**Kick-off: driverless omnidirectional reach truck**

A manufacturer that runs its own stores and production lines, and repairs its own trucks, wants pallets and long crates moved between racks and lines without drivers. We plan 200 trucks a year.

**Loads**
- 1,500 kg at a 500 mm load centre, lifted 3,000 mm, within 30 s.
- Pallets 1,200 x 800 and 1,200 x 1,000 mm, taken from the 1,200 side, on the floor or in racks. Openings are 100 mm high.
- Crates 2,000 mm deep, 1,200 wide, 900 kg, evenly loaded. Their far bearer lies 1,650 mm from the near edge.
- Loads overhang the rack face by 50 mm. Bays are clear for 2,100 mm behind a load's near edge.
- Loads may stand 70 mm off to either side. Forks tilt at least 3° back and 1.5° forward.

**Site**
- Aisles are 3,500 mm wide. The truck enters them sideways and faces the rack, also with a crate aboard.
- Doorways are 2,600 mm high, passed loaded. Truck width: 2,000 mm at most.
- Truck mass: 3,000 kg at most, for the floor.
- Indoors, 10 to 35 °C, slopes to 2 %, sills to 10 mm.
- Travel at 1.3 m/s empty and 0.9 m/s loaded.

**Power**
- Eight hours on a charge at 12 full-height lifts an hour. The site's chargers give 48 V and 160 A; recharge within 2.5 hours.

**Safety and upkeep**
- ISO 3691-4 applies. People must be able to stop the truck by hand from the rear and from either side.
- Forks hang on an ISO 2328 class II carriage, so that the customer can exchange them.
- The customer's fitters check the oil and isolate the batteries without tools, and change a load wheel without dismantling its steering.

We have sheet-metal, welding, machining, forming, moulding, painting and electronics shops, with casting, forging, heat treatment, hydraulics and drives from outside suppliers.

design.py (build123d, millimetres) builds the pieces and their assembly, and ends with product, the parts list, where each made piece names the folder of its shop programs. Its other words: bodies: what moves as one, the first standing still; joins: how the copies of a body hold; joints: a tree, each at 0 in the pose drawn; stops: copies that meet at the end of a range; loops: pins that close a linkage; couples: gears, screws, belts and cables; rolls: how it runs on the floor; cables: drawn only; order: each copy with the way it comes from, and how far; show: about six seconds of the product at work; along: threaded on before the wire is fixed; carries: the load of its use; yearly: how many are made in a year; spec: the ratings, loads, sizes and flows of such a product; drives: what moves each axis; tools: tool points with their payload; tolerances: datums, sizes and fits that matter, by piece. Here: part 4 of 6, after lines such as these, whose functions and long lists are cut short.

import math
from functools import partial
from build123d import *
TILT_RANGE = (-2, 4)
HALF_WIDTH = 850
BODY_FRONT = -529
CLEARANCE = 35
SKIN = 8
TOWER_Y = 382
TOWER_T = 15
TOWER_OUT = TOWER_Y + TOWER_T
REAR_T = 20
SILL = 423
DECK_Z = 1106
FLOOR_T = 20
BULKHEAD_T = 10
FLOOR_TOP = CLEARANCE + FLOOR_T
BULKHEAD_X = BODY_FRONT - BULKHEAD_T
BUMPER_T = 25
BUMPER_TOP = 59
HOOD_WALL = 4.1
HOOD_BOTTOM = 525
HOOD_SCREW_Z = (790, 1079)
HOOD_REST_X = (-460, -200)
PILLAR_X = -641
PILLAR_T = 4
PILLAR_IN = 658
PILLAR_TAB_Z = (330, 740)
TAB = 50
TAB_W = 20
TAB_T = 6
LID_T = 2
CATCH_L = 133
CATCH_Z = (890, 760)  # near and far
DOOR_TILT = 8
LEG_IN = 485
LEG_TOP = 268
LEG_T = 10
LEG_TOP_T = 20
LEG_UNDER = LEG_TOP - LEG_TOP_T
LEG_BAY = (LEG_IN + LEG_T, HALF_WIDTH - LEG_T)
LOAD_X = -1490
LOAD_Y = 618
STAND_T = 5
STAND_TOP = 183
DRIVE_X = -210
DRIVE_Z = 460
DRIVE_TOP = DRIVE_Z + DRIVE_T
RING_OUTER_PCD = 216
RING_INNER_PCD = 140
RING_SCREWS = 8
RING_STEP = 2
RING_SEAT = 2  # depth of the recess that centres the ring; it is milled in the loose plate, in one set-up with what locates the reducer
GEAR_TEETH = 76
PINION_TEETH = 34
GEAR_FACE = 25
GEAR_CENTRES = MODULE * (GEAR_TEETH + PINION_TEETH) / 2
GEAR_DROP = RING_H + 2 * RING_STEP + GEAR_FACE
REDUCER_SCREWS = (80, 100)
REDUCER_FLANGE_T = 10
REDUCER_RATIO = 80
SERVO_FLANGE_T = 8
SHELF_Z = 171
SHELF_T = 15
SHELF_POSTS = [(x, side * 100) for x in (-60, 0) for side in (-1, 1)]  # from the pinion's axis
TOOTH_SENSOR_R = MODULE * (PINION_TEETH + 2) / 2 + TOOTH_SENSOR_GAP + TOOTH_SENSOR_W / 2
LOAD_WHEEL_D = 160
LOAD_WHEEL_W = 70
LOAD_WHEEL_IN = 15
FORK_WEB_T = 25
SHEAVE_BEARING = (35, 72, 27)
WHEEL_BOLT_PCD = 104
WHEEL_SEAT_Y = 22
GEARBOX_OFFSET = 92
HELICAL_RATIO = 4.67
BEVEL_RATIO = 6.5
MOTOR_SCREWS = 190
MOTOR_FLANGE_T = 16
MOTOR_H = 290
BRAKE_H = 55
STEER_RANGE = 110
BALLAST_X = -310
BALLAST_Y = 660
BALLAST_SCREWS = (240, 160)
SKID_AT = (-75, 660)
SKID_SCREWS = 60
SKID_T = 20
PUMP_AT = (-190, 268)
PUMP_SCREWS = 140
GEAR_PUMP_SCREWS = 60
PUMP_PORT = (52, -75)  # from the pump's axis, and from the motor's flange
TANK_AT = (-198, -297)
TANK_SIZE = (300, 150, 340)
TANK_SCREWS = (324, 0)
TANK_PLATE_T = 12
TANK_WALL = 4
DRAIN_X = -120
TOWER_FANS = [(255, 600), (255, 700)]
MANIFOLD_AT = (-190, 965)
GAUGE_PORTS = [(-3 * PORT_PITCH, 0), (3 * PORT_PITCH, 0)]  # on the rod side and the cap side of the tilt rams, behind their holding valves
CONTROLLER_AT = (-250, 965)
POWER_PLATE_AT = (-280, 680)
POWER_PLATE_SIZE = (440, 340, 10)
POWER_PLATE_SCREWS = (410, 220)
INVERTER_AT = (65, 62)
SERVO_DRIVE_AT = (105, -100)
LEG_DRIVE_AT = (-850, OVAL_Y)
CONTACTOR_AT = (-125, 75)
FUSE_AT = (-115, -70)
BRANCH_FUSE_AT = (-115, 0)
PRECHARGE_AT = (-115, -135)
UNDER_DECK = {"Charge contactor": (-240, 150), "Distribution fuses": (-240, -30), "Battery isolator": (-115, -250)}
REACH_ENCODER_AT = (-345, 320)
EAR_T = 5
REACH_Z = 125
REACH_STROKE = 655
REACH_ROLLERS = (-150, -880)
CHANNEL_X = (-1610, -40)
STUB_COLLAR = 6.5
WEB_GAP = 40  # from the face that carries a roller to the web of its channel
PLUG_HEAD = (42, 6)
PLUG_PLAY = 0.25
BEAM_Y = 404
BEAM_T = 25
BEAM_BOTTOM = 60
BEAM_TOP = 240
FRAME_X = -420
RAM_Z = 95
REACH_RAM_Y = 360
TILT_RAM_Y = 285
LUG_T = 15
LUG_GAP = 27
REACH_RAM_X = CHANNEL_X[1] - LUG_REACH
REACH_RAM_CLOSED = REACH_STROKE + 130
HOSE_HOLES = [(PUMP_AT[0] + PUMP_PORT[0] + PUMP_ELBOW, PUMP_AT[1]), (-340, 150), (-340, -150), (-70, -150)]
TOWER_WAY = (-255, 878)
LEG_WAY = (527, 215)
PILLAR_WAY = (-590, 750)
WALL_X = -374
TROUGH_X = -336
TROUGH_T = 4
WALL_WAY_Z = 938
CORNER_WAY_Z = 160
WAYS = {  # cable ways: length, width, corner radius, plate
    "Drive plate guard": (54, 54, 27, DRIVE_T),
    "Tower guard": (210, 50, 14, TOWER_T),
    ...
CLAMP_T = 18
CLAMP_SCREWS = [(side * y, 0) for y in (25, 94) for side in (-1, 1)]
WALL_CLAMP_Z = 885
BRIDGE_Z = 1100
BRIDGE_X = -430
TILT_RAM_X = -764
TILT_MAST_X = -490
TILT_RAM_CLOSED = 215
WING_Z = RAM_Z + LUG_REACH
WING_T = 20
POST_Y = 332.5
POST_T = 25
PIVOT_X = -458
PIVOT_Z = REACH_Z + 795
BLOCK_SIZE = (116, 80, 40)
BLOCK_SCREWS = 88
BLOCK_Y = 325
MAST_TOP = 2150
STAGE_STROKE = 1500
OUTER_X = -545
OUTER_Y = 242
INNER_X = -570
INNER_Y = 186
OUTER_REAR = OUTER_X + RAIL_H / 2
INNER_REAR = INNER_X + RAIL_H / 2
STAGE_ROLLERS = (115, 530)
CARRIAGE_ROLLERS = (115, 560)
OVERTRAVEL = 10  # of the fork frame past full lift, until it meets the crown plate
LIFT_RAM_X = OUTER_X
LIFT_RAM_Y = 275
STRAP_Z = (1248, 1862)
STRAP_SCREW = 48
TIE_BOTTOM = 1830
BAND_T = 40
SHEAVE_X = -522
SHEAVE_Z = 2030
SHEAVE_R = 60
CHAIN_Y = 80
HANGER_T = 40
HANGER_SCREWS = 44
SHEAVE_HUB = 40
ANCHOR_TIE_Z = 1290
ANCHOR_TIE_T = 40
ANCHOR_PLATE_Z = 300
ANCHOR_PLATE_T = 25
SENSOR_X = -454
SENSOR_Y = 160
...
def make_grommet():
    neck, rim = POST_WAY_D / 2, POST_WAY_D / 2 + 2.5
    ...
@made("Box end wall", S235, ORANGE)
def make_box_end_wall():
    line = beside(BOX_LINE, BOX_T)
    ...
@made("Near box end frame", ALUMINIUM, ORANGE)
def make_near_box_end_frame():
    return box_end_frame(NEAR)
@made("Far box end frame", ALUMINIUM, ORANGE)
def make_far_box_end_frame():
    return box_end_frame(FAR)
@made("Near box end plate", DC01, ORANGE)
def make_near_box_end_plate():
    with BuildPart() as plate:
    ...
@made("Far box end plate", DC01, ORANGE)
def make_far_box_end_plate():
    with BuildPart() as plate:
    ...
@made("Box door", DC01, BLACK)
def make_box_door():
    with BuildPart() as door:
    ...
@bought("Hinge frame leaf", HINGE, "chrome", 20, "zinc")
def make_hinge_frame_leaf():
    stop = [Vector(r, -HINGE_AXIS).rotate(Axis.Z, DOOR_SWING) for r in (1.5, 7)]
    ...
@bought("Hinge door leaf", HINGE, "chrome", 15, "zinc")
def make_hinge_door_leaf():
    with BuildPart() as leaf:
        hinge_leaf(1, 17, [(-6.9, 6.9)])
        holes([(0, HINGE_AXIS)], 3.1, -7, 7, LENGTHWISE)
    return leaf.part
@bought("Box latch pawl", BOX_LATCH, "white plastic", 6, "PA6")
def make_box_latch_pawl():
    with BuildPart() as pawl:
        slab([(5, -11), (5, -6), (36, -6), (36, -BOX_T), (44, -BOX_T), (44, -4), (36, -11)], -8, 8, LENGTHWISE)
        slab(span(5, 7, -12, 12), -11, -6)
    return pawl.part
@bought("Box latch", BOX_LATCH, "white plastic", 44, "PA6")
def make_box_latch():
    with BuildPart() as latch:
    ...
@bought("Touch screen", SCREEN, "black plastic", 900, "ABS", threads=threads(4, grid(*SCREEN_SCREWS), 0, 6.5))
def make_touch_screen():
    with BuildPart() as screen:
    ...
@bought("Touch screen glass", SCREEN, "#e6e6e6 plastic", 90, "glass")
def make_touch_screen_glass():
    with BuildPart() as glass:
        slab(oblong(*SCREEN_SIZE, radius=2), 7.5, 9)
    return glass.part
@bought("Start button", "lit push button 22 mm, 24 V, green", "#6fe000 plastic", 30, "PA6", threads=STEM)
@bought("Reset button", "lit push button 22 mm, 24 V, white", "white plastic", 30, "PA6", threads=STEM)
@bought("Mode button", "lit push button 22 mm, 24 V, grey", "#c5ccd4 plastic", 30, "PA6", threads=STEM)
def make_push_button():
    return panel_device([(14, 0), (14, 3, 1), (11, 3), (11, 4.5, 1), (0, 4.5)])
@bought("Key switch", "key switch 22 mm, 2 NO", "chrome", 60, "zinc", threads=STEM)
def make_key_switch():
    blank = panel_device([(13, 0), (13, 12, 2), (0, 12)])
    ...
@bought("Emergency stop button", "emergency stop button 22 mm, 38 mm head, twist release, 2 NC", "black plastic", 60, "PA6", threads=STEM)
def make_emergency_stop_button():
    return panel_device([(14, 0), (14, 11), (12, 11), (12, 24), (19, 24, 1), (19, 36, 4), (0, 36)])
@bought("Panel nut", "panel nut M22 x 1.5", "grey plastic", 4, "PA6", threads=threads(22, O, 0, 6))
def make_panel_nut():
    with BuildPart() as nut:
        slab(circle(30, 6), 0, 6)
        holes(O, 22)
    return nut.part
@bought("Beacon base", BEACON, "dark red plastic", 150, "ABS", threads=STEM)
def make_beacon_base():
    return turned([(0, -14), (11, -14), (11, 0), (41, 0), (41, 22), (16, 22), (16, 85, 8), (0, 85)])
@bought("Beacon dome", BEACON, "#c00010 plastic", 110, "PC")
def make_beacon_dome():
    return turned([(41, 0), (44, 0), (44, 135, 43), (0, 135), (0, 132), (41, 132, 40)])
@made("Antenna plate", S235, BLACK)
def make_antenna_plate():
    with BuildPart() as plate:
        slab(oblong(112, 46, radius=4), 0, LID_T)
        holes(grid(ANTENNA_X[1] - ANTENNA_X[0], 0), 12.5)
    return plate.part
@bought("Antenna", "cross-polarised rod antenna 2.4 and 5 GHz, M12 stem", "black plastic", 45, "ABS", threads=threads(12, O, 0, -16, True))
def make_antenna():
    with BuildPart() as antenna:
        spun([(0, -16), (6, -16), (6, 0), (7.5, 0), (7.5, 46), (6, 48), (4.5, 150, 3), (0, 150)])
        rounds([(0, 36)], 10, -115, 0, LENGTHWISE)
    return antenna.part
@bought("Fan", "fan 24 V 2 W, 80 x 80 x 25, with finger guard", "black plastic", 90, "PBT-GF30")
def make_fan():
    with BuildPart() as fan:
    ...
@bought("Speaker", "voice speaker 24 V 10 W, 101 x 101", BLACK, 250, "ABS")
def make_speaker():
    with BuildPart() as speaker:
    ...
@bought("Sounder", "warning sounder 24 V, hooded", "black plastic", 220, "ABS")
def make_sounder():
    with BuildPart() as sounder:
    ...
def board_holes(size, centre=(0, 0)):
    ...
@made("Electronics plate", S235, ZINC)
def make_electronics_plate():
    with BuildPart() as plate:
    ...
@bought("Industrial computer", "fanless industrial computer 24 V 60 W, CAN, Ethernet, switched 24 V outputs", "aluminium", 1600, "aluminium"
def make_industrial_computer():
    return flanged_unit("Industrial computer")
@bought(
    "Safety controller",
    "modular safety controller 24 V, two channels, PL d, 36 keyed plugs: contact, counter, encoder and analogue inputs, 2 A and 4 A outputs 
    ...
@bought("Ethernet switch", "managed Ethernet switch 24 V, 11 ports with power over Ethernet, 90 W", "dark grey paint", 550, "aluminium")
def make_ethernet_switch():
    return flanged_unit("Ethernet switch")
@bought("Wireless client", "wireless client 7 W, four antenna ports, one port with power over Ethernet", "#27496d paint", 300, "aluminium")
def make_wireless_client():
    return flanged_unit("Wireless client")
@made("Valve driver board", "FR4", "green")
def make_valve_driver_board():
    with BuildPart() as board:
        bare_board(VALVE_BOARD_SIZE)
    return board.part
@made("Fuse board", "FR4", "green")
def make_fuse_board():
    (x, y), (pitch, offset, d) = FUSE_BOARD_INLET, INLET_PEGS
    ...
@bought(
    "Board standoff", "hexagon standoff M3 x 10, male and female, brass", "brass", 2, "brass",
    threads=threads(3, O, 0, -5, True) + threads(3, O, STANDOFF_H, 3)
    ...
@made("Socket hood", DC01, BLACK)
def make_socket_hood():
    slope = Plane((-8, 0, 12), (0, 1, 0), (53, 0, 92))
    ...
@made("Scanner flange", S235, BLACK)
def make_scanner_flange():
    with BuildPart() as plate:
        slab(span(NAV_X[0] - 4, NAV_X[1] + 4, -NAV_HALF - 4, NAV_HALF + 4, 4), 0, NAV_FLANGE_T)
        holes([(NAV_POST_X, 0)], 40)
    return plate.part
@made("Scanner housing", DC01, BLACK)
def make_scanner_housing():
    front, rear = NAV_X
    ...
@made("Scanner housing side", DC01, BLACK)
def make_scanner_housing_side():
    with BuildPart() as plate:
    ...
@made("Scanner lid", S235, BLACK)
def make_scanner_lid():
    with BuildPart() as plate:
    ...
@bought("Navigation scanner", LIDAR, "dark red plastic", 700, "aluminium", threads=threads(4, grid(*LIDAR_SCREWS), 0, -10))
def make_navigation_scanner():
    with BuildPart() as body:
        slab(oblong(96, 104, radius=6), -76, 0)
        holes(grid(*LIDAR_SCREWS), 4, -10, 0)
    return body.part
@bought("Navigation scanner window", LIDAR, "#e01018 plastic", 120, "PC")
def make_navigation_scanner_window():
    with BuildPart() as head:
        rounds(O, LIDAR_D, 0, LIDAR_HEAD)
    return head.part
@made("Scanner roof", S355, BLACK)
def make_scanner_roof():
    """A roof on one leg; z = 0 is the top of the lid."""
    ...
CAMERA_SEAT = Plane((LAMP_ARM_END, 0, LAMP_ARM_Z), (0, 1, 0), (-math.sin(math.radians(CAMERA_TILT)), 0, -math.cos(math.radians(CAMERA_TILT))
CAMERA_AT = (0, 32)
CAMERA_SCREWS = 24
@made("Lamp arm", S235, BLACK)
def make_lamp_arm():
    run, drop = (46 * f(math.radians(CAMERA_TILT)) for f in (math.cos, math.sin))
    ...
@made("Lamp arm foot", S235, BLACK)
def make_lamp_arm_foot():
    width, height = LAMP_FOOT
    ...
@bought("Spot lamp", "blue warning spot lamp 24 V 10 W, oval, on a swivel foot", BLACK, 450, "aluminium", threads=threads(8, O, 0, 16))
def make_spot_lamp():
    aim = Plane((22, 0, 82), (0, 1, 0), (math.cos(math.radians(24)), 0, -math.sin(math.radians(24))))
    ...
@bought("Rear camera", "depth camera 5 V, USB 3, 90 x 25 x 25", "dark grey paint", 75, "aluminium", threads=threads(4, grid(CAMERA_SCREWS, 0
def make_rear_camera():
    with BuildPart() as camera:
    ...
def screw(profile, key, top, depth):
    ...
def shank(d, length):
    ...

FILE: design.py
def make_button_screw(d, length):
    r, h = {3: 5.7, 4: 7.6, 5: 9.5, 6: 10.5}[d] / 2, 0.55 * d
    return screw(
        [*shank(d, length), (d / 2, 0), (r, 0), (r, 0.15 * h), (0.85 * r, 0.55 * h), (0.45 * r, h), (0, h)], {3: 2, 4: 2.5, 5: 3, 6: 4}[d], h, 0.6 * h
    )


def make_countersunk_screw(d, length):
    return screw([*shank(d, length), (d / 2, -0.62 * d), (1.12 * d, 0), (0, 0)], {5: 3, 10: 6, 12: 8}[d], 0, 0.4 * d)


def make_clinch_nut(d):
    return turned([(d / 2, -0.9), (CLINCH_HOLE / 2, -0.9), (CLINCH_HOLE / 2, 0), (3.95, 0), (3.95, 2), (d / 2, 2)])


def make_nut(d, thin=False):
    flats, height = {12: (18, 6), 16: (24, 8 if thin else 14.8)}[d]
    with BuildPart() as nut:
        slab(circle(flats / math.cos(math.pi / 6), 6), 0, height)
        holes(O, d)
    return nut.part


# Assembly

UP = Vector(0, 0, 1)
DOWN = Vector(0, 0, -1)
REARWARD = Vector(1, 0, 0)
FORWARD = Vector(-1, 0, 0)
ACROSS = Vector(0, 1, 0)
HERE = Location()
OUT_BY_DOOR = [REARWARD * 450]
PLACES = {}
BODIES = {"chassis": []}
JOINS = []
JOINTS = []
COUPLES = []
STOPS = []
LOOPS = []
DRIVES = []
WHEELS = []
STANDARDS = {"Cap screw": "ISO4762", "Button screw": "ISO7380", "Countersunk screw": "ISO10642", "Nut": "ISO4032", "Thin nut": "ISO4035"}
LUGS = {}
SIDE_NAME = {NEAR: "Near", FAR: "Far"}


def flat(x, y, z, turn=0):
    return Location((x, y, z), (0, 0, turn))


def aimed(origin, normal, across=None):
    """A piece's z runs along the normal; unless its x is given, its y points up."""
    normal = Vector(normal)
    return Location(Plane(origin, across or (UP.cross(normal) if abs(normal.Z) < 0.99 else REARWARD), normal))


def lengthwise(side, y, t):
    """A plate drawn in x and z, from y outward."""
    return Location(LENGTHWISE.offset(-(y + t) if side == FAR else y))


def crosswise(x, t=0, side=FAR):
    """A plate drawn in y and z, from x rearward; on the near side it is turned round."""
    return aimed((x if side == FAR else x + t, 0, 0), (side, 0, 0))


def level(z, t=0, side=FAR):
    """A plate drawn in x and y, from z upward; on the near side it is turned over."""
    return aimed((0, 0, z if side == FAR else z + t), (0, 0, side))


def normal(place):
    return Plane(place).z_dir

class Bench:
    """Notes where each copy lies, the body that it moves with, its joins and its way in."""

    def __init__(self, body="chassis"):
        self.body, self.steps = body, []

    def copy(self, name, place, body=None, **joins):
        kind, _, size = name.partition(",")[0].rpartition(" ")
        if kind in STANDARDS:
            PIECES[name] = {"bought": f"{STANDARDS[kind]} {size}", "finish": BLACKENED}
        if kind == "Clinch nut":
            PIECES[name] = {"bought": f"CLINCH {size}", "finish": ZINC}
        PLACES.setdefault(name, []).append(place)
        copy = f"{name}-{len(PLACES[name])}"
        BODIES.setdefault(body or self.body, []).append(copy)
        for kind, others in joins.items():
            JOINS.extend([copy, other, kind] for other in ([others] if isinstance(others, str) else others))
        return copy

    def put(self, copies, *path, **more):
        """The moves of the path lead from the piece's place outward."""
        way = {"path": [xyz(move) for move in path]} if path else {}
        self.steps.append({"put": copies, **way, **more})

    def fit(self, name, place, *path, body=None, **joins):
        copy = self.copy(name, place, body, **joins)
        self.put([copy], *path)
        return copy

    def unit(self, parts, *path, **more):
        """A bought unit: each part is a name, a place and a body."""
        copies = [self.copy(*part) for part in parts]
        self.put(copies, *path, **more)
        return copies

    def take(self, bench, name, *path, **more):
        name = f"{name} {sum(map(len, PLACES.values()))}"
        self.steps.append({"group": name, "steps": bench.steps})
        self.put([f"@{name}"], *path, **more)

    def screw(self, name, way, points, body=None, away=()):
        d, length = map(int, name.rpartition("M")[2].split("x"))
        lock = "thread lock" if d > 5 else "nylon patch"  # liquid lock would craze the plastics under the small screws
        copies = [self.copy(f"{name}, {lock}", aimed(point, way), body) for point in points]
        self.put(copies, way * (length + 5), *away)
        return copies

    def bolt(self, name, place, points, z=0, sign=1, body=None, away=()):
        """Screws whose heads bear on the face z of a placed piece."""
        return self.screw(name, normal(place) * sign, [(place * Pos(x, y, z)).position for x, y in points], body, away)

    def clinch(self, sheet, place, points, t, *away):
        """Clinch nuts in the back of a sheet whose face lies on the place."""
        seats = [aimed((place * Pos(x, y, -t)).position, -normal(place)) for x, y in points]
        self.put([self.copy("Clinch nut M4", seat, press=sheet) for seat in seats], normal(place) * -10, *away)

    def line(self, name, at, way, *away, across=None):
        """An edge guard, pushed into its cable way."""
        self.fit(name, aimed(at, way, across), way * (WAYS[name][3] + 5), *away)

    def mount(self, name, place, length, *path, away=(), body=None):
        """A flanged unit with its screws."""
        copy = self.fit(name, place, *(path or [normal(place) * 150]), body=body)
        self.bolt(f"Cap screw M5x{length}", place, ears(UNITS[name][0]), EAR_T, body=body, away=away)
        return copy


def joint(name, kind, on, at, axis, **more):
    JOINTS.append({"name": name, "type": kind, "on": on, "moves": name, "at": xyz(at), "axis": xyz(axis), **more})


def couple(follows, driver, ratio, follower_copy, driver_copy, **more):
    COUPLES.append({"follows": follows, "drive": driver, "ratio": round(ratio, 5), "between": [follower_copy, driver_copy], **more})


def drive(name, fixed, moving, rated, peak, speed, **more):
    # on a ram the brake is the manifold's holding valve; where two rams work together, one is named and the rating is that of both
    DRIVES.append({"joint": name, "by": [fixed, moving], "rated": rated, "peak": peak, "speed": speed, "brake": True, **more})


def stroke(name, ends, rod, barrel):
    STOPS.extend({"joint": name, "at": end, "between": [rod, barrel]} for end in ends)


def lugs(bench, x, y, up, base):
    """Two lugs round a ram's eye, welded to the base that lies behind them."""
    places = [aimed((x, y + offset, RAM_Z), ACROSS, up.cross(ACROSS)) for offset in (-LUG_GAP / 2 - LUG_T, LUG_GAP / 2)]
    pair = [bench.copy("Ram lug", place, weld=base) for place in places]
    bench.put(pair, up * 70)
    LUGS[x, y] = pair


def pin(bench, x, y, way, body, away):
    """A headed pin that is driven in along way, tight in the first lug, and its circlip."""
    place = aimed(Vector(x, y, RAM_Z) - way * (LUG_GAP / 2 + LUG_T), way)
    shaft = bench.fit("Ram pin", place, way * -(PIN_GRIP + 7), away, body=body, press=LUGS[x, y][way.Y < 0])
    bench.fit("Pin circlip", place * Pos(0, 0, PIN_GRIP + 0.05), way * 6, away, body=body, snap=shaft)


def pinned_ram(name, on, moves, ram, rod_x):
    """The barrel swings on its pin, and the rod's pin closes the loop."""
    joint(f"{name} barrel", "hinge", on, ram.position, ACROSS)
    joint(f"{name} rod", "slide", f"{name} barrel", ram.position, Plane(ram).x_dir)
    LOOPS.append({"between": [f"{name} rod", moves], "at": [rod_x, ram.position.Y, RAM_Z], "axis": xyz(ACROSS)})


def rollers(bench, kind, spots, y, bases):
    """Guide rollers on both sides. Their stubs are the last welds of a frame, which is painted before the rollers are pressed on."""
    places = {(side, k): aimed((x, side * y, z), ACROSS * side) for side in SIDES for k, (x, z) in enumerate(spots, 1)}
    stubs = {key: bench.fit("Roller stub", place, normal(place) * 60, weld=bases[key[0]]) for key, place in places.items()}
    for (side, k), place in places.items():
        name, seat = f"{SIDE_NAME[side].lower()} {kind} roller {k}", place * Pos(0, 0, STUB_COLLAR)
        inner, _ = bench.unit([("Roller inner ring", seat, None), ("Roller outer ring", seat, name)], ACROSS * side * 40)
        JOINS.append([inner, stubs[side, k], "press"])
        bench.fit("Thrust plug", place * Pos(0, 0, WEB_GAP - PLUG_PLAY - PLUG_HEAD[1]), ACROSS * side * 40)
        joint(name, "hinge", bench.body, seat.position, ACROSS)


def catch_tab(side):
    """A door catch runs 4 over its tab, and meets the tab's front edge when the door has tipped out."""
    top, tilt = CATCH_Z[side == FAR] - 4, math.radians(DOOR_TILT)
    front = round(((top - SILL) * math.sin(tilt) - CATCH_L) / math.cos(tilt), 1)
    return flat(front + TAB / 2, side * (TOWER_Y - TAB_W / 2), top - TAB_T)


def weld_chassis(truck):
    plate = truck.fit("Drive plate", level(DRIVE_Z))
    gussets, towers, inners = {}, {}, {}
    for side in SIDES:
        out = ACROSS * side * 100
        gussets[side] = truck.fit("Rear gusset", crosswise(-2 * REAR_T, REAR_T, side), DOWN * 500, weld=plate)
        inners[side] = truck.fit("Outrigger inner plate", lengthwise(side, LEG_IN, LEG_T), out, weld=[plate, gussets[side]])
        towers[side] = truck.fit("Tower plate", lengthwise(side, TOWER_Y, TOWER_T), UP * 700, weld=plate)
    rear = truck.fit("Rear plate", crosswise(-REAR_T), REARWARD * 100, weld=[*gussets.values(), *towers.values()])
    wall = truck.fit("Front wall", HERE, UP * 700, weld=[plate, *towers.values()])
    truck.fit("Hose trough", HERE, FORWARD * 100, weld=wall)
    deck = truck.fit("Deck", level(DECK_Z), UP * 100, weld=towers.values())
    truck.fit("Door stop", crosswise(-24), DOWN * 40, REARWARD * 100, weld=[deck, *towers.values()])
    rear_bumper = truck.fit("Rear bumper", level(BUMPER_TOP - BUMPER_T), REARWARD * 100, weld=rear)
    for side in SIDES:
        out, inner = ACROSS * side, inners[side]
        lugs(truck, REACH_RAM_X, side * REACH_RAM_Y, FORWARD, gussets[side])
        truck.fit("Reach channel", aimed((CHANNEL_X[0], side * LEG_IN, REACH_Z), REARWARD, UP * side), FORWARD * 1700, weld=[inner, gussets[side]])
        floor = truck.fit("Floor plate", level(CLEARANCE, FLOOR_T, side), DOWN * 100, weld=inner)
        bulkhead = truck.fit("Bulkhead", crosswise(BULKHEAD_X, BULKHEAD_T, side), UP * 800, weld=[inner, floor, towers[side]])
        panel = truck.fit(f"{SIDE_NAME[side]} corner panel", HERE, UP * 1200, weld=[floor, bulkhead, inner, towers[side]])
        bottom = truck.fit("Outrigger bottom", level(CLEARANCE, LEG_T, side), DOWN * 100, weld=[inner, bulkhead])
        outer = truck.fit("Outrigger outer plate", lengthwise(side, LEG_BAY[1], LEG_T), out * 100, weld=[bottom, bulkhead, panel])
        top = truck.fit(f"{SIDE_NAME[side]} outrigger top", level(LEG_UNDER), UP * 100, weld=[inner, outer, bulkhead])
        shell = truck.fit("Pillar shell", flat(PILLAR_X + PILLAR_W / 2, 0, 0, 90 - 90 * side), FORWARD * 200, weld=[outer, bulkhead])
        front = truck.fit("Pillar front", crosswise(PILLAR_X, PILLAR_T, side), FORWARD * 100, weld=[shell, top])
        truck.put([truck.copy("Tab", aimed((PILLAR_X + PILLAR_T + TAB / 2, side * PILLAR_IN, z), out), weld=front) for z in PILLAR_TAB_Z], out * -100)
        truck.put(
            [truck.copy("Tab", hood_screw(side, z).location * flat(0, 0, -HOOD_WALL - TAB_T, 90), weld=towers[side]) for z in HOOD_SCREW_Z], out * 100
        )
        truck.put(
            [truck.copy("Tab", flat(x, side * (HALF_WIDTH - SKIN - TAB_W / 2), HOOD_BOTTOM - TAB_T - 0.3), weld=panel) for x in HOOD_REST_X], UP * 600
        )
        truck.fit("Tab", catch_tab(side), out * -30, *OUT_BY_DOOR, weld=towers[side])
        bumper = level(BUMPER_TOP - BUMPER_T, BUMPER_T, side)
        truck.fit("Side bumper", bumper, out * 100, weld=panel)
        corner = truck.fit("Corner bumper", bumper, (out + REARWARD) * 100, weld=panel)
        stand = truck.fit("Scanner stand", rear_stand(side), UP * 200, weld=[panel, corner])
        truck.fit("Scanner stand top", rear_stand(side) * Pos(0, 0, STAND_TOP - STAND_T), UP * 100, weld=[stand, panel])
        JOINS.append([rear_bumper, panel, "weld"])


def line_ways(truck):
    for x, y in HOSE_HOLES:
        truck.line("Drive plate guard", (x, y, DRIVE_TOP), UP, *OUT_BY_DOOR)
    truck.line("Front wall guard", (TROUGH_X - TROUGH_T, 0, WALL_WAY_Z), FORWARD)
    hose_clamp(truck, aimed((TROUGH_X - TROUGH_T, 0, WALL_CLAMP_Z), FORWARD))
    for side in SIDES:
        out, corner = ACROSS * side, corner_face(side)
        truck.line("Tower guard", (TOWER_WAY[0], side * TOWER_Y, TOWER_WAY[1]), -out, *OUT_BY_DOOR)
        truck.line("Bulkhead guard", (BODY_FRONT, side * LEG_WAY[0], LEG_WAY[1]), REARWARD, UP * 1000)
        truck.line("Pillar guard", (PILLAR_WAY[0], side * PILLAR_WAY[1], LEG_TOP), UP, out * -300)
        truck.line("Corner guard", corner.from_local_coords((0, CORNER_WAY_Z, -SKIN)), -corner.z_dir, UP * 1000)
    for y, z in TOWER_FANS:
        fan = aimed((WALL_X, y, z), REARWARD)
        truck.fit("Fan", fan, *OUT_BY_DOOR)
        truck.bolt("Cap screw M4x10", fan, grid(FAN_SCREWS), 4, away=OUT_BY_DOOR)


def hose_clamp(bench, place):
    bench.fit("Hose clamp", place, normal(place) * 40)
    bench.bolt("Cap screw M6x25", place, CLAMP_SCREWS, CLAMP_T)


def rear_stand(side):
    return flat(*tuple(corner_face(side).origin), side * 45)


def slewing_ring(bench, place, name):
    """The gear and its bearing, bolted down on the wheel unit."""
    wheel = bench.fit("Steering gear", place * Pos(0, 0, -GEAR_DROP), UP * 60)
    bench.unit([("Slewing bearing inner ring", place, name), ("Slewing bearing outer ring", place, "chassis")], UP * 60)
    bench.bolt("Cap screw M10x60", place, circle(RING_INNER_PCD, RING_SCREWS, 22.5), -RING_STEP - 11)
    joint(name, "hinge", "chassis", place.position, UP, range=[-STEER_RANGE, STEER_RANGE])
    return wheel


def steering_servo(name, kind, flange, keyed):
    """A servo motor on its reducer."""
    bench, body, seat = Bench(), f"{name} rotor", flange * SERVO_SEAT[kind].location
    parts = [(f"{kind} reducer housing", flange, None), (f"{kind} reducer output", keyed, f"{name} pinion"), (f"{kind} reducer input", seat, body)]
    _, output, sun = bench.unit(parts)
    stator, rotor = bench.unit([("Steering motor stator", seat, None), ("Steering motor rotor", seat, body)], normal(seat) * 60)
    bench.bolt("Cap screw M5x16", seat, SERVO_SCREWS, SERVO_FLANGE_T, away=[normal(seat) * 180])
    joint(body, "hinge", "chassis", seat.position, normal(seat))
    couple(body, f"{name} pinion", REDUCER_RATIO, sun, output, unit=True)
    drive(name, stator, rotor, 380, 760, 60)
    return bench


def steering_pinion(bench, name, shaft_place, nose, wheel):
    seat, way, body = shaft_place * Pos(0, 0, nose), normal(shaft_place), f"{name} pinion"
    pinion = bench.fit("Steering pinion", seat, way * 60, body=body)
    bench.fit("End washer", seat * Pos(0, 0, GEAR_FACE), way * 30, body=body)
    bench.bolt("Cap screw M10x25", seat, O, GEAR_FACE + 5, body=body)
    joint(body, "hinge", "chassis", seat.position, UP)
    couple(body, name, -GEAR_TEETH / PINION_TEETH, pinion, wheel)


def fit_load_wheels(truck, side):
    name, y = f"{SIDE_NAME[side].lower()} steering", side * LOAD_Y
    fork, axis = Bench(name), Vector(LOAD_X, y, LOAD_WHEEL_D / 2)
    disc = fork.fit("Wheel fork disc", flat(LOAD_X, y, FORK_DISC_Z))
    web = fork.fit("Wheel fork web", Pos(LOAD_X, y, 0) * lengthwise(FAR, -FORK_WEB_T / 2, FORK_WEB_T), DOWN * 50, weld=disc)
    fork.fit("Load wheel axle", aimed(axis, ACROSS), ACROSS * 120, press=web)
    for end in SIDES:
        out, body = ACROSS * end, f"{SIDE_NAME[side].lower()} {'outer' if end == side else 'inner'} wheel"
        wheel, middle = Bench(body), aimed(axis + out * (LOAD_WHEEL_IN + LOAD_WHEEL_W / 2), out)
        hub = wheel.fit("Load wheel hub", middle)
        WHEELS.append([body, wheel.fit("Load wheel tyre", middle, out * 80, glue=hub)])  # the tread is cast on a primed hub
        for z, way in ((-LOAD_WHEEL_W / 2, -40), (SPACER_L / 2, 40)):
            seat = middle * Pos(0, 0, z)
            _, ring = wheel.unit([("Wheel bearing inner ring", seat, name), ("Wheel bearing outer ring", seat, body)], out * way)
            JOINS.append([ring, hub, "press"])
            if way < 0:
                wheel.fit("Bearing spacer", middle * Pos(0, 0, -SPACER_L / 2), out * 70, body=name)
        fork.take(wheel, "load wheel", out * 90)
        fork.fit("End washer", middle * Pos(0, 0, LOAD_WHEEL_W / 2), out * 30)
        fork.bolt("Cap screw M10x25", middle, O, LOAD_WHEEL_W / 2 + 5)
        joint(body, "hinge", name, middle.position, ACROSS)
    ring = flat(LOAD_X, y, LEG_UNDER + RING_SEAT)
    wheel = slewing_ring(fork, ring, name)
    truck.take(fork, "load wheel unit", DOWN * (RING_SEAT + 1), FORWARD * 300)
    truck.bolt("Countersunk screw M10x35", ring, circle(RING_OUTER_PCD, RING_SCREWS), LEG_TOP_T - RING_SEAT)
    unit, flange = Bench(), flat(LOAD_X + GEAR_CENTRES, y, SHELF_Z)
    keyed = flange * Rot(0, 0, 90)  # a gap of the pinion faces the gear's tooth
    unit.fit("Motor shelf", flange)
    unit.fit("Tooth sensor", flange * Pos(0, TOOTH_SENSOR_R, SHELF_T), UP * 60)
    unit.bolt("Cap screw M5x25", flange, [(0, TOOTH_SENSOR_R)], 0, -1)
    unit.take(steering_servo(name, "Angle", flange, keyed), "steering servo", DOWN * 80)
    unit.bolt("Cap screw M8x25", flange, grid(*REDUCER_SCREWS), -REDUCER_FLANGE_T, -1)
    steering_pinion(unit, name, keyed, LEG_NOSE, wheel)
    unit.put([unit.copy("Shelf post", flange * Pos(*at, SHELF_T)) for at in SHELF_POSTS], UP * 80)
    truck.take(unit, "steering unit", DOWN * 300)
    truck.bolt("Cap screw M8x90", flange, SHELF_POSTS, 0, -1)
    truck.mount("Steering drive", flat(LEG_DRIVE_AT[0], side * LEG_DRIVE_AT[1], CLEARANCE + LEG_T), 14, UP * 300)


def fit_drive_wheel(truck):
    name, centre = "drive steering", Pos(DRIVE_X, 0, 0)
    unit, axle, layshaft = Bench(name), centre * AXLE_PLANE.location, centre * Pos(0, GEARBOX_OFFSET, 0)
    _, first, second, output, _ = unit.unit(
        [
            ("Gearbox housing", centre, name), ("Gearbox input pinion", centre, "traction rotor"), ("Gearbox layshaft", layshaft, "layshaft"),
            ("Gearbox output", axle, "traction"), ("Gearbox sight glass", axle, name)
        ]
    )
    _, tread = unit.unit([("Drive wheel centre", axle, "traction"), ("Drive wheel tyre", axle, "traction")], ACROSS * -200)
    unit.bolt("Cap screw M12x30", axle, circle(WHEEL_BOLT_PCD, 6), WHEEL_SEAT_Y - 16, -1, "traction")
    wheel = slewing_ring(unit, centre * level(DRIVE_Z + RING_SEAT), name)
    truck.take(unit, "drive unit", DOWN * 500)
    top = centre * level(DRIVE_TOP)
    truck.bolt("Countersunk screw M10x40", top, circle(RING_OUTER_PCD, RING_SCREWS))
    truck.fit("Tooth sensor", aimed((DRIVE_X + TOOTH_SENSOR_R, -GEAR_CENTRES, DRIVE_Z), DOWN), DOWN * 500)
    truck.bolt("Cap screw M5x35", top, [(TOOTH_SENSOR_R, -GEAR_CENTRES)])
    keyed = aimed((DRIVE_X, -GEAR_CENTRES, DRIVE_TOP), DOWN)
    flange = keyed * Rot(0, 0, 90)
    truck.take(steering_servo(name, "In-line", flange, keyed), "steering servo", UP * 100, *OUT_BY_DOOR)
    truck.bolt("Cap screw M8x25", flange, grid(*REDUCER_SCREWS), -REDUCER_FLANGE_T, -1, away=[UP * 300, *OUT_BY_DOOR])
    steering_pinion(truck, name, keyed, DRIVE_NOSE, wheel)
    brake = top * Pos(0, 0, MOTOR_H)
    parts = [
        ("Traction motor stator", top, None), ("Traction motor rotor", top, "traction rotor"), ("Traction brake", brake, None),
        ("Traction encoder", brake * Pos(0, 0, BRAKE_H), None)
    ]
    stator, rotor, *_ = truck.unit(parts, UP * 120, *OUT_BY_DOOR)
    truck.bolt("Cap screw M10x35", top, grid(MOTOR_SCREWS), MOTOR_FLANGE_T, away=[UP * 400, *OUT_BY_DOOR])
    joint("traction", "hinge", name, axle.position, ACROSS)
    joint("layshaft", "hinge", name, layshaft.position, UP)
    joint("traction rotor", "hinge", name, top.position, UP)
    couple("layshaft", "traction", BEVEL_RATIO, second, output, unit=True)
    couple("traction rotor", "layshaft", -HELICAL_RATIO, first, second, unit=True)
    drive("traction", stator, rotor, 690, 1600, 500, **{"with": name})
    WHEELS.append(["traction", tread])


def fit_power(truck):
    unit, pump = Bench(), flat(*PUMP_AT, DRIVE_TOP)
    unit.fit("Pump motor", pump * Rot(0, 0, -90))
    unit.fit("Gear pump", pump, DOWN * 50)
    unit.bolt("Cap screw M8x120", pump, grid(GEAR_PUMP_SCREWS), GEAR_PUMP_END, -1)
    truck.take(unit, "pump unit", UP * 130, *OUT_BY_DOOR)
    truck.bolt("Cap screw M10x35", pump, grid(PUMP_SCREWS), MOTOR_FLANGE_T, away=[UP * 400, *OUT_BY_DOOR])
    truck.fit("Pump elbow", aimed((pump * Pos(PUMP_PORT[0], 0, PUMP_PORT[1])).position, REARWARD, UP), REARWARD * 13, DOWN * 200)
    truck.mount("Draw-wire encoder", aimed((*REACH_ENCODER_AT, DRIVE_Z), DOWN, ACROSS), 14, DOWN * 50, FORWARD * 300)
    tank, foot = Bench(), flat(*TANK_AT, DRIVE_TOP)
    lid = foot * Pos(0, 0, TANK_PLATE_T + TANK_SIZE[2])
    base = tank.fit("Tank base", foot)
    tank.fit("Tank baffle", foot * Pos(0, 0, TANK_PLATE_T) * lengthwise(FAR, -TANK_WALL / 2, TANK_WALL), UP * 50, weld=base)
    body = tank.fit("Tank body", foot * Pos(0, 0, TANK_PLATE_T), UP * 350, weld=base)
    tank.fit("Tank lid", lid, UP * 50, weld=body)
    tank.fit("Return filter", lid * Pos(*FILTER_AT, TANK_PLATE_T), UP * 350)
    tank.bolt("Cap screw M5x14", lid, grid(FILTER_SCREWS, 0, FILTER_AT), TANK_PLATE_T + EAR_T)
    tank.fit("Suction fitting", lid * flat(*SUCTION_AT, TANK_PLATE_T, 90), UP * 400)
    tank.fit("Filler breather", lid * Pos(*FILLER_AT, TANK_PLATE_T), UP * 150)
    truck.take(tank, "tank", UP * 5, *OUT_BY_DOOR)
    truck.bolt("Cap screw M8x25", foot, grid(*TANK_SCREWS), TANK_PLATE_T, away=[UP * 480, *OUT_BY_DOOR])
    truck.fit("Drain plug", aimed((TANK_AT[0] + DRAIN_X, TANK_AT[1], DRIVE_TOP), DOWN), DOWN * 500)
    for side, inside, (x, z), inverter, servo in (
        (NEAR, "Vehicle controller", CONTROLLER_AT, "Traction inverter", "Steering drive"),
        (FAR, "Valve manifold", MANIFOLD_AT, "Pump inverter", "DC converter")
    ):
        out = ACROSS * side
        truck.mount(inside, aimed((x, side * TOWER_Y, z), -out), 14, out * -100, *OUT_BY_DOOR, away=[out * -100, *OUT_BY_DOOR])
        plate = aimed((POWER_PLATE_AT[0], side * TOWER_OUT, POWER_PLATE_AT[1]), out)
        truck.fit("Power plate", plate, out * 100, UP * 700)
        truck.bolt("Cap screw M8x20", plate, grid(*POWER_PLATE_SCREWS), POWER_PLATE_SIZE[2], away=[UP * 700])
        for name, at in (
            (inverter, INVERTER_AT), (servo, SERVO_DRIVE_AT), ("Main contactor", CONTACTOR_AT), ("Main fuse", FUSE_AT),
            ("Branch fuse", BRANCH_FUSE_AT), ("Precharge unit", PRECHARGE_AT)
        ):
            truck.mount(name, plate * Pos(*at, POWER_PLATE_SIZE[2]), 14, out * 100, UP * 700, away=[out * 100, UP * 700])
    sensors = [truck.copy("Tilt pressure sensor", PLACES["Valve manifold"][0] * Pos(*at, GAUGE_Z)) for at in GAUGE_PORTS]
    truck.put(sensors, ACROSS * -40, *OUT_BY_DOOR)
    for name, (x, y) in UNDER_DECK.items():  # the isolator's handle is just behind the rear door, which opens without a tool
        truck.mount(name, aimed((x, y, DECK_Z), DOWN, ACROSS), 14, DOWN * 30, *OUT_BY_DOOR, away=[DOWN * 100, *OUT_BY_DOOR])


def fit_ballast(truck, side):
    block, skid = flat(BALLAST_X, side * BALLAST_Y, FLOOR_TOP), aimed((SKID_AT[0], side * SKID_AT[1], CLEARANCE), DOWN)
    truck.fit("Ballast", block, UP * 1100)
    truck.bolt("Cap screw M12x40", block, grid(*BALLAST_SCREWS), -FLOOR_T, -1)
    truck.fit("Anti-tip block", skid, DOWN * 50)
    truck.bolt("Countersunk screw M10x35", skid, grid(0, SKID_SCREWS), SKID_T)


def build_fork_frame():
    frame = Bench("fork lift")
    plate = frame.fit("Lift plate", crosswise(LIFT_PLATE_X - PLATE_T))
    brackets = {side: frame.fit("Roller bracket", lengthwise(side, BRACKET_Y, BRACKET_T), REARWARD * 100, weld=plate) for side in SIDES}
    frame.fit("Chain anchor plate", level(ANCHOR_PLATE_Z), REARWARD * 150, weld=brackets.values())
    uprights = [frame.fit("Fork frame upright", lengthwise(side, TALL_Y, TALL_T), ACROSS * side * 150, weld=plate) for side in SIDES]
    frame.fit("Fork frame back", crosswise(BACK_X - BACK_T), UP * 700, weld=uprights)
    rollers(frame, "fork", [(INNER_X, z) for z in CARRIAGE_ROLLERS], BRACKET_Y + BRACKET_T, brackets)
    clamp = aimed((SHEAVE_X - SHEAVE_R + CLAMP_T / 2, 0, ANCHOR_PLATE_Z + ANCHOR_PLATE_T / 2), FORWARD)
    frame.fit("Line clamp", clamp, FORWARD * 60, DOWN * 300)
    frame.bolt("Cap screw M6x30", clamp, grid(LINE_CLAMP_SCREWS, 0), CLAMP_T, away=[DOWN * 300])
    flange = aimed((SHIFT_RAM_X, -BRACKET_Y - BRACKET_T, SHIFT_RAM_Z), ACROSS)
    barrel, rod = frame.unit([("Shift ram barrel", flange, None), ("Shift ram rod", flange, "side shift")], ACROSS * -300)
    frame.bolt("Cap screw M8x30", flange, grid(SHIFT_RAM_SCREWS), -12, -1, away=[ACROSS * -300])
    shifter = Bench("side shift")
    carrier = shifter.fit("Shift plate", crosswise(FORK_BACK))
    shifter.fit("Heel plate", crosswise(SHIFT_PLATE_X), REARWARD * 60, weld=carrier)
    for hook, place in [pair for side in SIDES for pair in hooks(shifter, "Shifter hook", SHIFT_PLATE_X, side * SHIFT_HOOK_Y, LIFT_PLATE_Z, carrier)]:
        shifter.fit("Slide shoe", place, normal(place) * -30, REARWARD * 60, press=hook)
    frame.take(shifter, "shift plate", ACROSS * 700)
    tongue, seat = Bench("side shift"), aimed((FORK_BACK, 0, SHIFT_RAM_Z), FORWARD)
    tongue.fit("Shift tongue", Pos(0, 0, SHIFT_RAM_Z), REARWARD * 30, weld=tongue.fit("Tongue flange", seat))
    for side in SIDES:
        tongue.fit("Float bush", aimed((SHIFT_RAM_X, 0, SHIFT_RAM_Z), ACROSS * side), ACROSS * side * 40)
    frame.take(tongue, "tongue", FORWARD * 250)
    frame.bolt("Cap screw M12x40", seat, grid(*TONGUE_SCREWS), TONGUE_FLANGE[2], body="side shift")
    frame.screw("Cap screw M12x80", ACROSS, [(SHIFT_RAM_X, FLOAT_L + FLOAT_BUSH[2], SHIFT_RAM_Z)], "side shift")
    joint("side shift", "slide", "fork lift", flange.position, ACROSS, range=[-SHIFT, SHIFT])
    stroke("side shift", (-SHIFT, SHIFT), rod, barrel)
    drive("side shift", barrel, rod, 20000, 26500, 50)
    for name, x, z, way in (
        ("Pallet camera", SHIFT_PLATE_X, PALLET_CAMERA_Z, FORWARD), ("Pallet switch", SHIFT_PLATE_X, PALLET_SWITCH_Z, FORWARD),
        ("Fork sensor module", SHIFT_PLATE_X + HEEL_PLATE[3], FORK_MODULE_Z, REARWARD)
    ):
        frame.mount(name, aimed((x, 0, z), way), 10, body="side shift")
    for side in SIDES:
        fork = Bench("side shift")
        blade = fork.fit("Fork", Pos(0, side * FORK_Y, 0))
        hooks(fork, "Fork hook", FORK_BACK, side * FORK_Y, SHIFT_PLATE_Z, blade)
        tip, place = Bench("side shift"), aimed((FORK_END, side * FORK_Y, FORK_Z), UP * side)
        tip.fit("Fork tip", place)
        tip.fit("Fork tip sensor", aimed(place.position + FORWARD * (TIP_L - TIP_THREAD), REARWARD), REARWARD * 100)
        fork.take(tip, "fork tip", FORWARD * 50)
        fork.screw("Cap screw M8x45", FORWARD, [(FORK_END - TIP_GRIP, y, FORK_Z) for y, _ in grid(TIP_SCREWS, 0, (side * FORK_Y, 0))])
        flank = side * FORK_Y + FORK_W / 2
        fork.fit("Lead cover", aimed((FORK_END, flank, FORK_Z), REARWARD, UP), ACROSS * 30)
        fork.screw("Countersunk screw M5x20", ACROSS, [(FORK_END + x, flank, FORK_Z) for x in LEAD_COVER_SCREWS])
        frame.take(fork, "fork", ACROSS * side * 250)
        frame.screw("Cap screw M8x35", UP, [(FORK_BACK + HOOK_SCREW, side * FORK_Y, SHIFT_PLATE_Z[1] + HOOK_H)], "side shift")
    rest = Bench("side shift")
    hoop = rest.fit("Backrest hoop", Pos(BACKREST_X, 0, 0))
    rail = rest.fit("Backrest rail", aimed((BACKREST_X, -SHIFT_PLATE_HALF, BACKREST_RAIL_Z), ACROSS, REARWARD), FORWARD * 60, weld=hoop)
    rest.put([rest.copy("Backrest slat", flat(BACKREST_X, y, BACKREST_RAIL_Z + BACKREST_T / 2), weld=[hoop, rail]) for y in SLAT_Y], FORWARD * 60)
    frame.take(rest, "backrest", UP * 950)
    for side in SIDES:
        frame.screw(
            "Cap screw M10x30", ACROSS * side, [(BACKREST_X, side * (SHIFT_PLATE_HALF + BACKREST_T), z) for z in BACKREST_SCREWS], "side shift"
        )
    return frame


def hooks(bench, name, x, y, lips, base):
    """A hook over the upper lip and one under the lower."""
    places = [aimed((x, y, lips[0] - HOOK_PLAY), DOWN), flat(x, y, lips[1])]
    pair = [bench.copy(name, place, weld=base) for place in places]
    bench.put(pair, REARWARD * 60)
    return zip(pair, places)


def anchor_chains(bench, name, x, z, t):
    for side in SIDES:
        anchor, place = Bench(bench.body), flat(x, side * CHAIN_Y, z + t)
        anchor.fit(name, place)
        anchor.fit("Thin nut M16", place, DOWN * 90)
        bench.take(anchor, "chain anchor", UP * 100)
        bench.fit("Nut M16", aimed((x, side * CHAIN_Y, z), DOWN), DOWN * 60)
        bench.fit("Thin nut M16", aimed((x, side * CHAIN_Y, z - NUT_M16), DOWN), DOWN * 40)


def build_inner_mast(frame):
    mast = Bench("lift")
    crown = mast.fit("Crown plate", level(CROWN_UNDER))
    mast.fit("Crown band", HERE, UP * 150, weld=crown)
    rails = {
        side: mast.fit(f"{SIDE_NAME[side]} inner rail", flat(INNER_X, side * INNER_Y, 0, 90 + 90 * side), FORWARD * 150, weld=crown) for side in SIDES
    }
    mast.put([mast.copy("Inner tie", aimed((INNER_REAR, 0, z), REARWARD), weld=rails.values()) for z in INNER_TIE_Z], REARWARD * 60)
    rollers(mast, "mast", [(OUTER_X, z) for z in STAGE_ROLLERS], INNER_Y, rails)
    head, axis = Bench("lift"), Vector(SHEAVE_X, 0, SHEAVE_Z)
    shaft = head.fit("Sheave shaft", aimed(axis, ACROSS))
    for k, name in enumerate(("hose sheave", "near sheave", "far sheave")):
        side = (0, NEAR, FAR)[k]
        out = ACROSS * (side or FAR)
        if side:
            head.fit("Sheave hanger", Pos(axis) * lengthwise(side, SHEAVE_HUB / 2, HANGER_T), out * 120)
        wheel, middle = Bench(name), aimed(axis + ACROSS * side * CHAIN_Y, out)
        sheave, seat = wheel.fit("Sheave" if side else "Hose sheave", middle), middle * Pos(0, 0, -SHEAVE_BEARING[2] / 2)
        _, ring = wheel.unit([("Sheave bearing inner ring", seat, "lift"), ("Sheave bearing outer ring", seat, name)], out * 60)
        JOINS.append([ring, sheave, "press"])
        head.take(wheel, "sheave", out * 150)
        if side:
            head.fit("Sheave circlip", aimed(axis + out * (SHAFT_GROOVE + 0.05), out), out * 30, snap=shaft)
        joint(name, "hinge", "lift", middle.position, ACROSS)
    mast.take(head, "sheave head", FORWARD * 250)
    mast.screw("Countersunk screw M12x60", UP, [(x, y, MAST_TOP) for x, y in grid(HANGER_SCREWS, CHAIN_Y, (SHEAVE_X, 0))])
    mast.take(frame, "fork frame", DOWN * 1400)
    STOPS.append({"joint": "fork lift", "at": STAGE_STROKE + OVERTRAVEL, "between": ["Roller bracket-1", crown]})
    return mast

def build_mast():
    mast = Bench("tilt")
    tie = mast.fit("Anchor tie", level(ANCHOR_TIE_Z))
    rails = {side: mast.fit("Outer rail", flat(OUTER_X, side * OUTER_Y, 0, 90 + 90 * side), FORWARD * 100, weld=tie) for side in SIDES}
    mast.fit("Mast foot tie", crosswise(OUTER_REAR), REARWARD * 100, weld=rails.values())
    band = mast.fit("Mast head band", level(TIE_BOTTOM - BAND_T), REARWARD * 100, weld=rails.values())
    mast.fit("Mast head tie", HERE, REARWARD * 200, weld=[band, *rails.values()])
    mast.fit("Hose bridge", HERE, REARWARD * 100, weld=rails.values())
    mast.fit("Hose apron", crosswise(OUTER_REAR), REARWARD * 100, weld=rails.values())
    eyes = []
    for side in SIDES:
        out = ACROSS * side * 100
        foot = mast.fit("Ram foot", level(WING_Z, WING_T, side), out, weld=rails[side])
        lugs(mast, TILT_MAST_X, side * TILT_RAM_Y, DOWN, foot)
        eyes.append(mast.fit("Pivot lug", Pos(0, 0, PIVOT_Z) * lengthwise(side, OUTER_Y, PIVOT_LUG_T), out, weld=rails[side]))
    shaft = mast.fit("Pivot shaft", aimed((PIVOT_X, 0, PIVOT_Z), ACROSS), ACROSS * 700, weld=eyes)
    for side, lug in zip(SIDES, eyes):
        mast.fit("Pivot collar", aimed((PIVOT_X, side * (OUTER_Y + PIVOT_LUG_T), PIVOT_Z), ACROSS * side), ACROSS * side * 130, weld=lug)
    rams = []
    for side in SIDES:
        out, ram = ACROSS * side, flat(LIFT_RAM_X, side * LIFT_RAM_Y, 0, 90 + 90 * side)
        rams.append(mast.unit([("Lift ram barrel", ram, None), ("Lift ram rod", ram, "lift")], UP * 20, out * 150))
        for z in STRAP_Z:
            mast.fit("Ram strap", flat(OUTER_X, side * OUTER_Y, z, 90 - 90 * side), out * 100)
            mast.screw("Cap screw M6x16", out, [(OUTER_X + end * STRAP_SCREW, side * (OUTER_Y + STRAP_T), z) for end in SIDES])
        block, seat = Bench("reach"), aimed((PIVOT_X, side * BLOCK_Y, PIVOT_Z), out)
        block.fit("Pivot bush", seat, out * -60, press=block.fit("Pivot block", seat))
        mast.take(block, "pivot block", out * 70)
    hose_clamp(mast, aimed((BRIDGE_X, 0, BRIDGE_Z), REARWARD))
    mast.mount("Fork height encoder", aimed((OUTER_REAR, 0, HEIGHT_ENCODER_Z), FORWARD), 14)
    for side, name in ((NEAR, "Draw-wire encoder"), (FAR, "Tilt sensor")):
        mast.mount(name, flat(SENSOR_X, side * SENSOR_Y, ANCHOR_TIE_Z + ANCHOR_TIE_T, 90), 14)
    anchor_chains(mast, "Chain rear end", SHEAVE_X + SHEAVE_R, ANCHOR_TIE_Z, ANCHOR_TIE_T)
    frame = build_fork_frame()
    anchor_chains(frame, "Chain front end", SHEAVE_X - SHEAVE_R, ANCHOR_PLATE_Z, ANCHOR_PLATE_T)
    mast.take(build_inner_mast(frame), "inner mast", UP * 2200)
    mast.screw("Countersunk screw M12x60", UP, [(LIFT_RAM_X, side * LIFT_RAM_Y, MAST_TOP) for side in SIDES], "lift")
    barrel, rod = rams[0]
    joint("lift", "slide", "tilt", (LIFT_RAM_X, 0, PIVOT_Z), UP, range=[0, STAGE_STROKE])
    joint("fork lift", "slide", "lift", (INNER_X, 0, ANCHOR_PLATE_Z), UP, range=[0, STAGE_STROKE + OVERTRAVEL])
    stroke("lift", (0, STAGE_STROKE), rod, barrel)
    drive("lift", barrel, rod, 47000, 57000, 120)
    COUPLES.append(
        {"follows": "fork lift", "drive": "lift", "ratio": 1, "cable": True}
    )
    return mast


def fit_carriage(truck):
    carriage = Bench("reach")
    frame = carriage.fit("Carriage frame", crosswise(FRAME_X))
    beams = {side: carriage.fit("Carriage beam", lengthwise(side, BEAM_Y, BEAM_T), FORWARD * 100, weld=frame) for side in SIDES}
    carriage.fit("Carriage tie", level(BEAM_BOTTOM - 20), DOWN * 100, weld=beams.values())
    for side in SIDES:
        wing = carriage.fit("Carriage wing", level(WING_Z, WING_T, side), UP * 100, weld=[frame, beams[side]])
        post = carriage.fit("Carriage post", lengthwise(side, POST_Y, POST_T), UP * 900, weld=[frame, wing])
        carriage.fit("Carriage cap", level(BEAM_TOP - WING_T, WING_T, side), UP * 100, weld=[frame, post, beams[side]])
        lugs(carriage, TILT_RAM_X, side * TILT_RAM_Y, DOWN, wing)
        lugs(carriage, REACH_RAM_X - REACH_RAM_CLOSED, side * REACH_RAM_Y, DOWN, wing)
    rollers(carriage, "reach", [(x, REACH_Z) for x in REACH_ROLLERS], BEAM_Y + BEAM_T, beams)
    tilt_rams = []
    for side in SIDES:
        out, y, name = ACROSS * side, side * TILT_RAM_Y, SIDE_NAME[side].lower()
        ram, drawn = aimed((TILT_RAM_X, y, RAM_Z), DOWN * side), TILT_MAST_X - TILT_RAM_X - TILT_RAM_CLOSED
        barrel, rod = carriage.unit(
            [("Tilt ram barrel", ram, f"{name} tilt barrel"), ("Tilt ram rod", ram * Pos(drawn, 0, 0), f"{name} tilt rod")], REARWARD * 48,
            out * -120, UP * 200
        )
        pin(carriage, TILT_RAM_X, y, -out, "reach", DOWN * 120)
        pinned_ram(f"{name} tilt", "reach", "tilt", ram, TILT_MAST_X)
        tilt_rams.append((barrel, rod))
    joint(
        "tilt", "hinge", "reach", (PIVOT_X, 0, PIVOT_Z), ACROSS, range=list(TILT_RANGE), after={"lift": 200}
    )  # the controller tilts only lifted forks
    drive("tilt", *tilt_rams[0], 30000, 43000, 1.5)
    carriage.take(build_mast(), "mast", UP * 1000)
    reach_rams = []
    for side in SIDES:
        out, y, name = ACROSS * side, side * REACH_RAM_Y, SIDE_NAME[side].lower()
        carriage.screw(
            "Cap screw M12x100", UP, [(PIVOT_X + end * BLOCK_SCREWS / 2, side * (POST_Y + POST_T / 2), POST_TOP + BLOCK_SIZE[1]) for end in SIDES]
        )
        pin(carriage, TILT_MAST_X, side * TILT_RAM_Y, -out, "tilt", DOWN * 120)
        ram = aimed((REACH_RAM_X, y, RAM_Z), UP * side, FORWARD)
        reach_rams.append(truck.unit([("Reach ram barrel", ram, f"{name} reach barrel"), ("Reach ram rod", ram, f"{name} reach rod")], DOWN * 150))
        pinned_ram(f"{name} reach", "chassis", "reach", ram, REACH_RAM_X - REACH_RAM_CLOSED)
        pin(truck, REACH_RAM_X, y, out, "chassis", DOWN * 120)
    truck.take(carriage, "carriage", FORWARD * 1400)
    for side in SIDES:
        pin(truck, REACH_RAM_X - REACH_RAM_CLOSED, side * REACH_RAM_Y, ACROSS * side, "reach", DOWN * 120)
    barrel, rod = reach_rams[0]
    joint("reach", "slide", "chassis", (FRAME_X, 0, REACH_Z), FORWARD, range=[0, REACH_STROKE])
    stroke("reach", (0, REACH_STROKE), rod, barrel)
    drive("reach", barrel, rod, 15000, 27000, 80)


def panel_mount(bench, name, place, t, *away):
    """A device in a 22 mm hole, with its nut behind the sheet."""
    copy = bench.fit(name, place, normal(place) * 60)
    bench.fit("Panel nut", place * Pos(0, 0, -t - 6), normal(place) * -42, *away)
    return copy


def fit_box_ends(box):
    for side in SIDES:
        out, face = ACROSS * side, BOX_HALF + END_T
        if side == NEAR:
            fan = aimed((FAN_AT[0], -BOX_HALF, FAN_AT[1]), out)
            box.fit("Fan", fan, out * 60)
            box.bolt("Cap screw M4x8", fan, grid(FAN_SCREWS), 4)
        box.fit(f"{SIDE_NAME[side]} box end frame", aimed((0, side * BOX_HALF, 0), out), out * 60)
        name, (x, z), screws, grip, length = ("Speaker", SPEAKER_AT, grid(SPEAKER_SCREWS), 8, 12) if side == NEAR else (
            "Sounder", SOUNDER_AT, grid(SOUNDER_SCREWS, 0), 4, 8
        )
        end, place = Bench(), aimed((x, side * face, z), out)
        end.clinch(end.fit(f"{SIDE_NAME[side]} box end plate", lengthwise(side, face - LID_T, LID_T)), place, screws, LID_T)
        box.take(end, "end plate", out * 30)
        box.screw("Button screw M4x35", out, [(u, side * face, v) for u, v in END_SCREWS])
        box.fit(name, place, out * 60)
        box.bolt(f"Cap screw M4x{length}", place, screws, grip)


def fit_electronics(box, plate):
    rack, face = Bench(), plate * Pos(0, 0, CHASSIS_PLATE_SIZE[2])
    rack.fit("Electronics plate", plate)
    for name, at in (("Industrial computer", COMPUTER_AT), ("Safety controller", SAFETY_AT)):
        rack.mount(name, face * Pos(*at), 10)
    for name, at, size in (("Valve driver board", VALVE_BOARD_AT, VALVE_BOARD_SIZE), ("Fuse board", FUSE_BOARD_AT, FUSE_BOARD_SIZE)):
        rack.put([rack.copy("Board standoff", face * Pos(x, y)) for x, y in board_holes(size, at)], REARWARD * 30)
        rack.fit(name, face * Pos(*at, STANDOFF_H), REARWARD * 100)
        rack.bolt("Button screw M3x6", face, board_holes(size, at), STANDOFF_H + BOARD_T)
    box.take(rack, "electronics", REARWARD * 250)
    box.bolt("Cap screw M5x10", face, grid(*CHASSIS_PLATE_SCREWS))


def fit_box_door(box, shell, rest):
    door, face = Bench("box door"), aimed((BOX_FACE, 0, BOX_DOOR_MID), REARWARD)
    leaf = door.fit("Box door", crosswise(BOX_FACE - BOX_T))
    door.clinch(leaf, BOX_PANEL.location, [p for p in HINGE_HOLES if p[0] > -BOX_DOOR_HALF], BOX_T)
    door.unit([("Touch screen", face, None), ("Touch screen glass", face, None)], REARWARD * 60)
    door.bolt("Button screw M4x8", face, grid(*SCREEN_SCREWS), -BOX_T, -1)
    seat = face * Pos(BOX_LATCH_Y, 0)
    hooked_in = {"at": [BOX_FACE, BOX_LATCH_Y + 11, 0], "axis": xyz(UP), "angle": 90}
    latch, pawl = door.unit([("Box latch", seat, None), ("Box latch pawl", seat, "box latch")], ACROSS * -4, REARWARD * 60, turn=hooked_in)
    JOINS.append([latch, leaf, "snap"])
    box.take(door, "box door", ACROSS * -12, REARWARD * 100, turn={"at": [BOX_FACE, BOX_DOOR_HALF - 1, 0], "axis": xyz(UP), "angle": 8})
    for z in HINGE_Z:
        hinge = aimed((BOX_FACE, -BOX_DOOR_HALF, z), REARWARD)
        fixed, _ = box.unit([("Hinge frame leaf", hinge, None), ("Hinge door leaf", hinge, "box door")], REARWARD * 30)
        for side, body in zip(SIDES, ("chassis", "box door")):
            box.bolt("Button screw M4x8", hinge, grid(0, HINGE_SCREWS[1], (side * HINGE_SCREWS[0] / 2, 0)), 3, body=body)
    joint(
        "box door", "hinge", "chassis", (BOX_FACE + HINGE_AXIS, -BOX_DOOR_HALF, BOX_DOOR_MID), DOWN, range=[0, DOOR_SWING],
        after={"box latch": PAWL_STROKE}, holds_by=[pawl, shell]
    )
    joint("box latch", "slide", "box door", seat.position, -ACROSS, range=[0, PAWL_STROKE], holds_by=[pawl, latch])
    STOPS.extend([{"joint": "box door", "at": 0, "between": [leaf, rest]}, {"joint": "box door", "at": DOOR_SWING, "between": [leaf, fixed]}])
    stroke("box latch", (0, PAWL_STROKE), pawl, latch)


def fit_scanner_head(box):
    lid, top = Bench(), flat(LIDAR_X, 0, NAV_TOP)
    face = level(NAV_TOP + ROOF_T)
    lid.clinch(lid.fit("Scanner lid", level(NAV_TOP)), face, ROOF_SCREWS, ROOF_T)
    lid.unit([("Navigation scanner", top, None), ("Navigation scanner window", top, None)], DOWN * 70)
    lid.bolt("Button screw M4x10", top, grid(*LIDAR_SCREWS), ROOF_T)
    box.take(lid, "navigation scanner", UP * 120)
    box.bolt("Button screw M5x10", face, LID_SCREWS)
    box.fit("Scanner roof", face, UP * 60)
    box.bolt("Button screw M4x8", face, ROOF_SCREWS, ROOF_T)
    lamp, camera = flat(LAMP_X, 0, LAMP_ARM_Z + LAMP_ARM_T), CAMERA_SEAT.location * Pos(*CAMERA_AT)
    box.fit("Spot lamp", lamp, UP * 200)
    box.bolt("Cap screw M8x16", lamp, O, -LAMP_ARM_T, -1)
    box.fit("Rear camera", camera, normal(camera) * 40)
    box.bolt("Button screw M4x10", camera, grid(CAMERA_SCREWS, 0), -LAMP_ARM_T, -1)
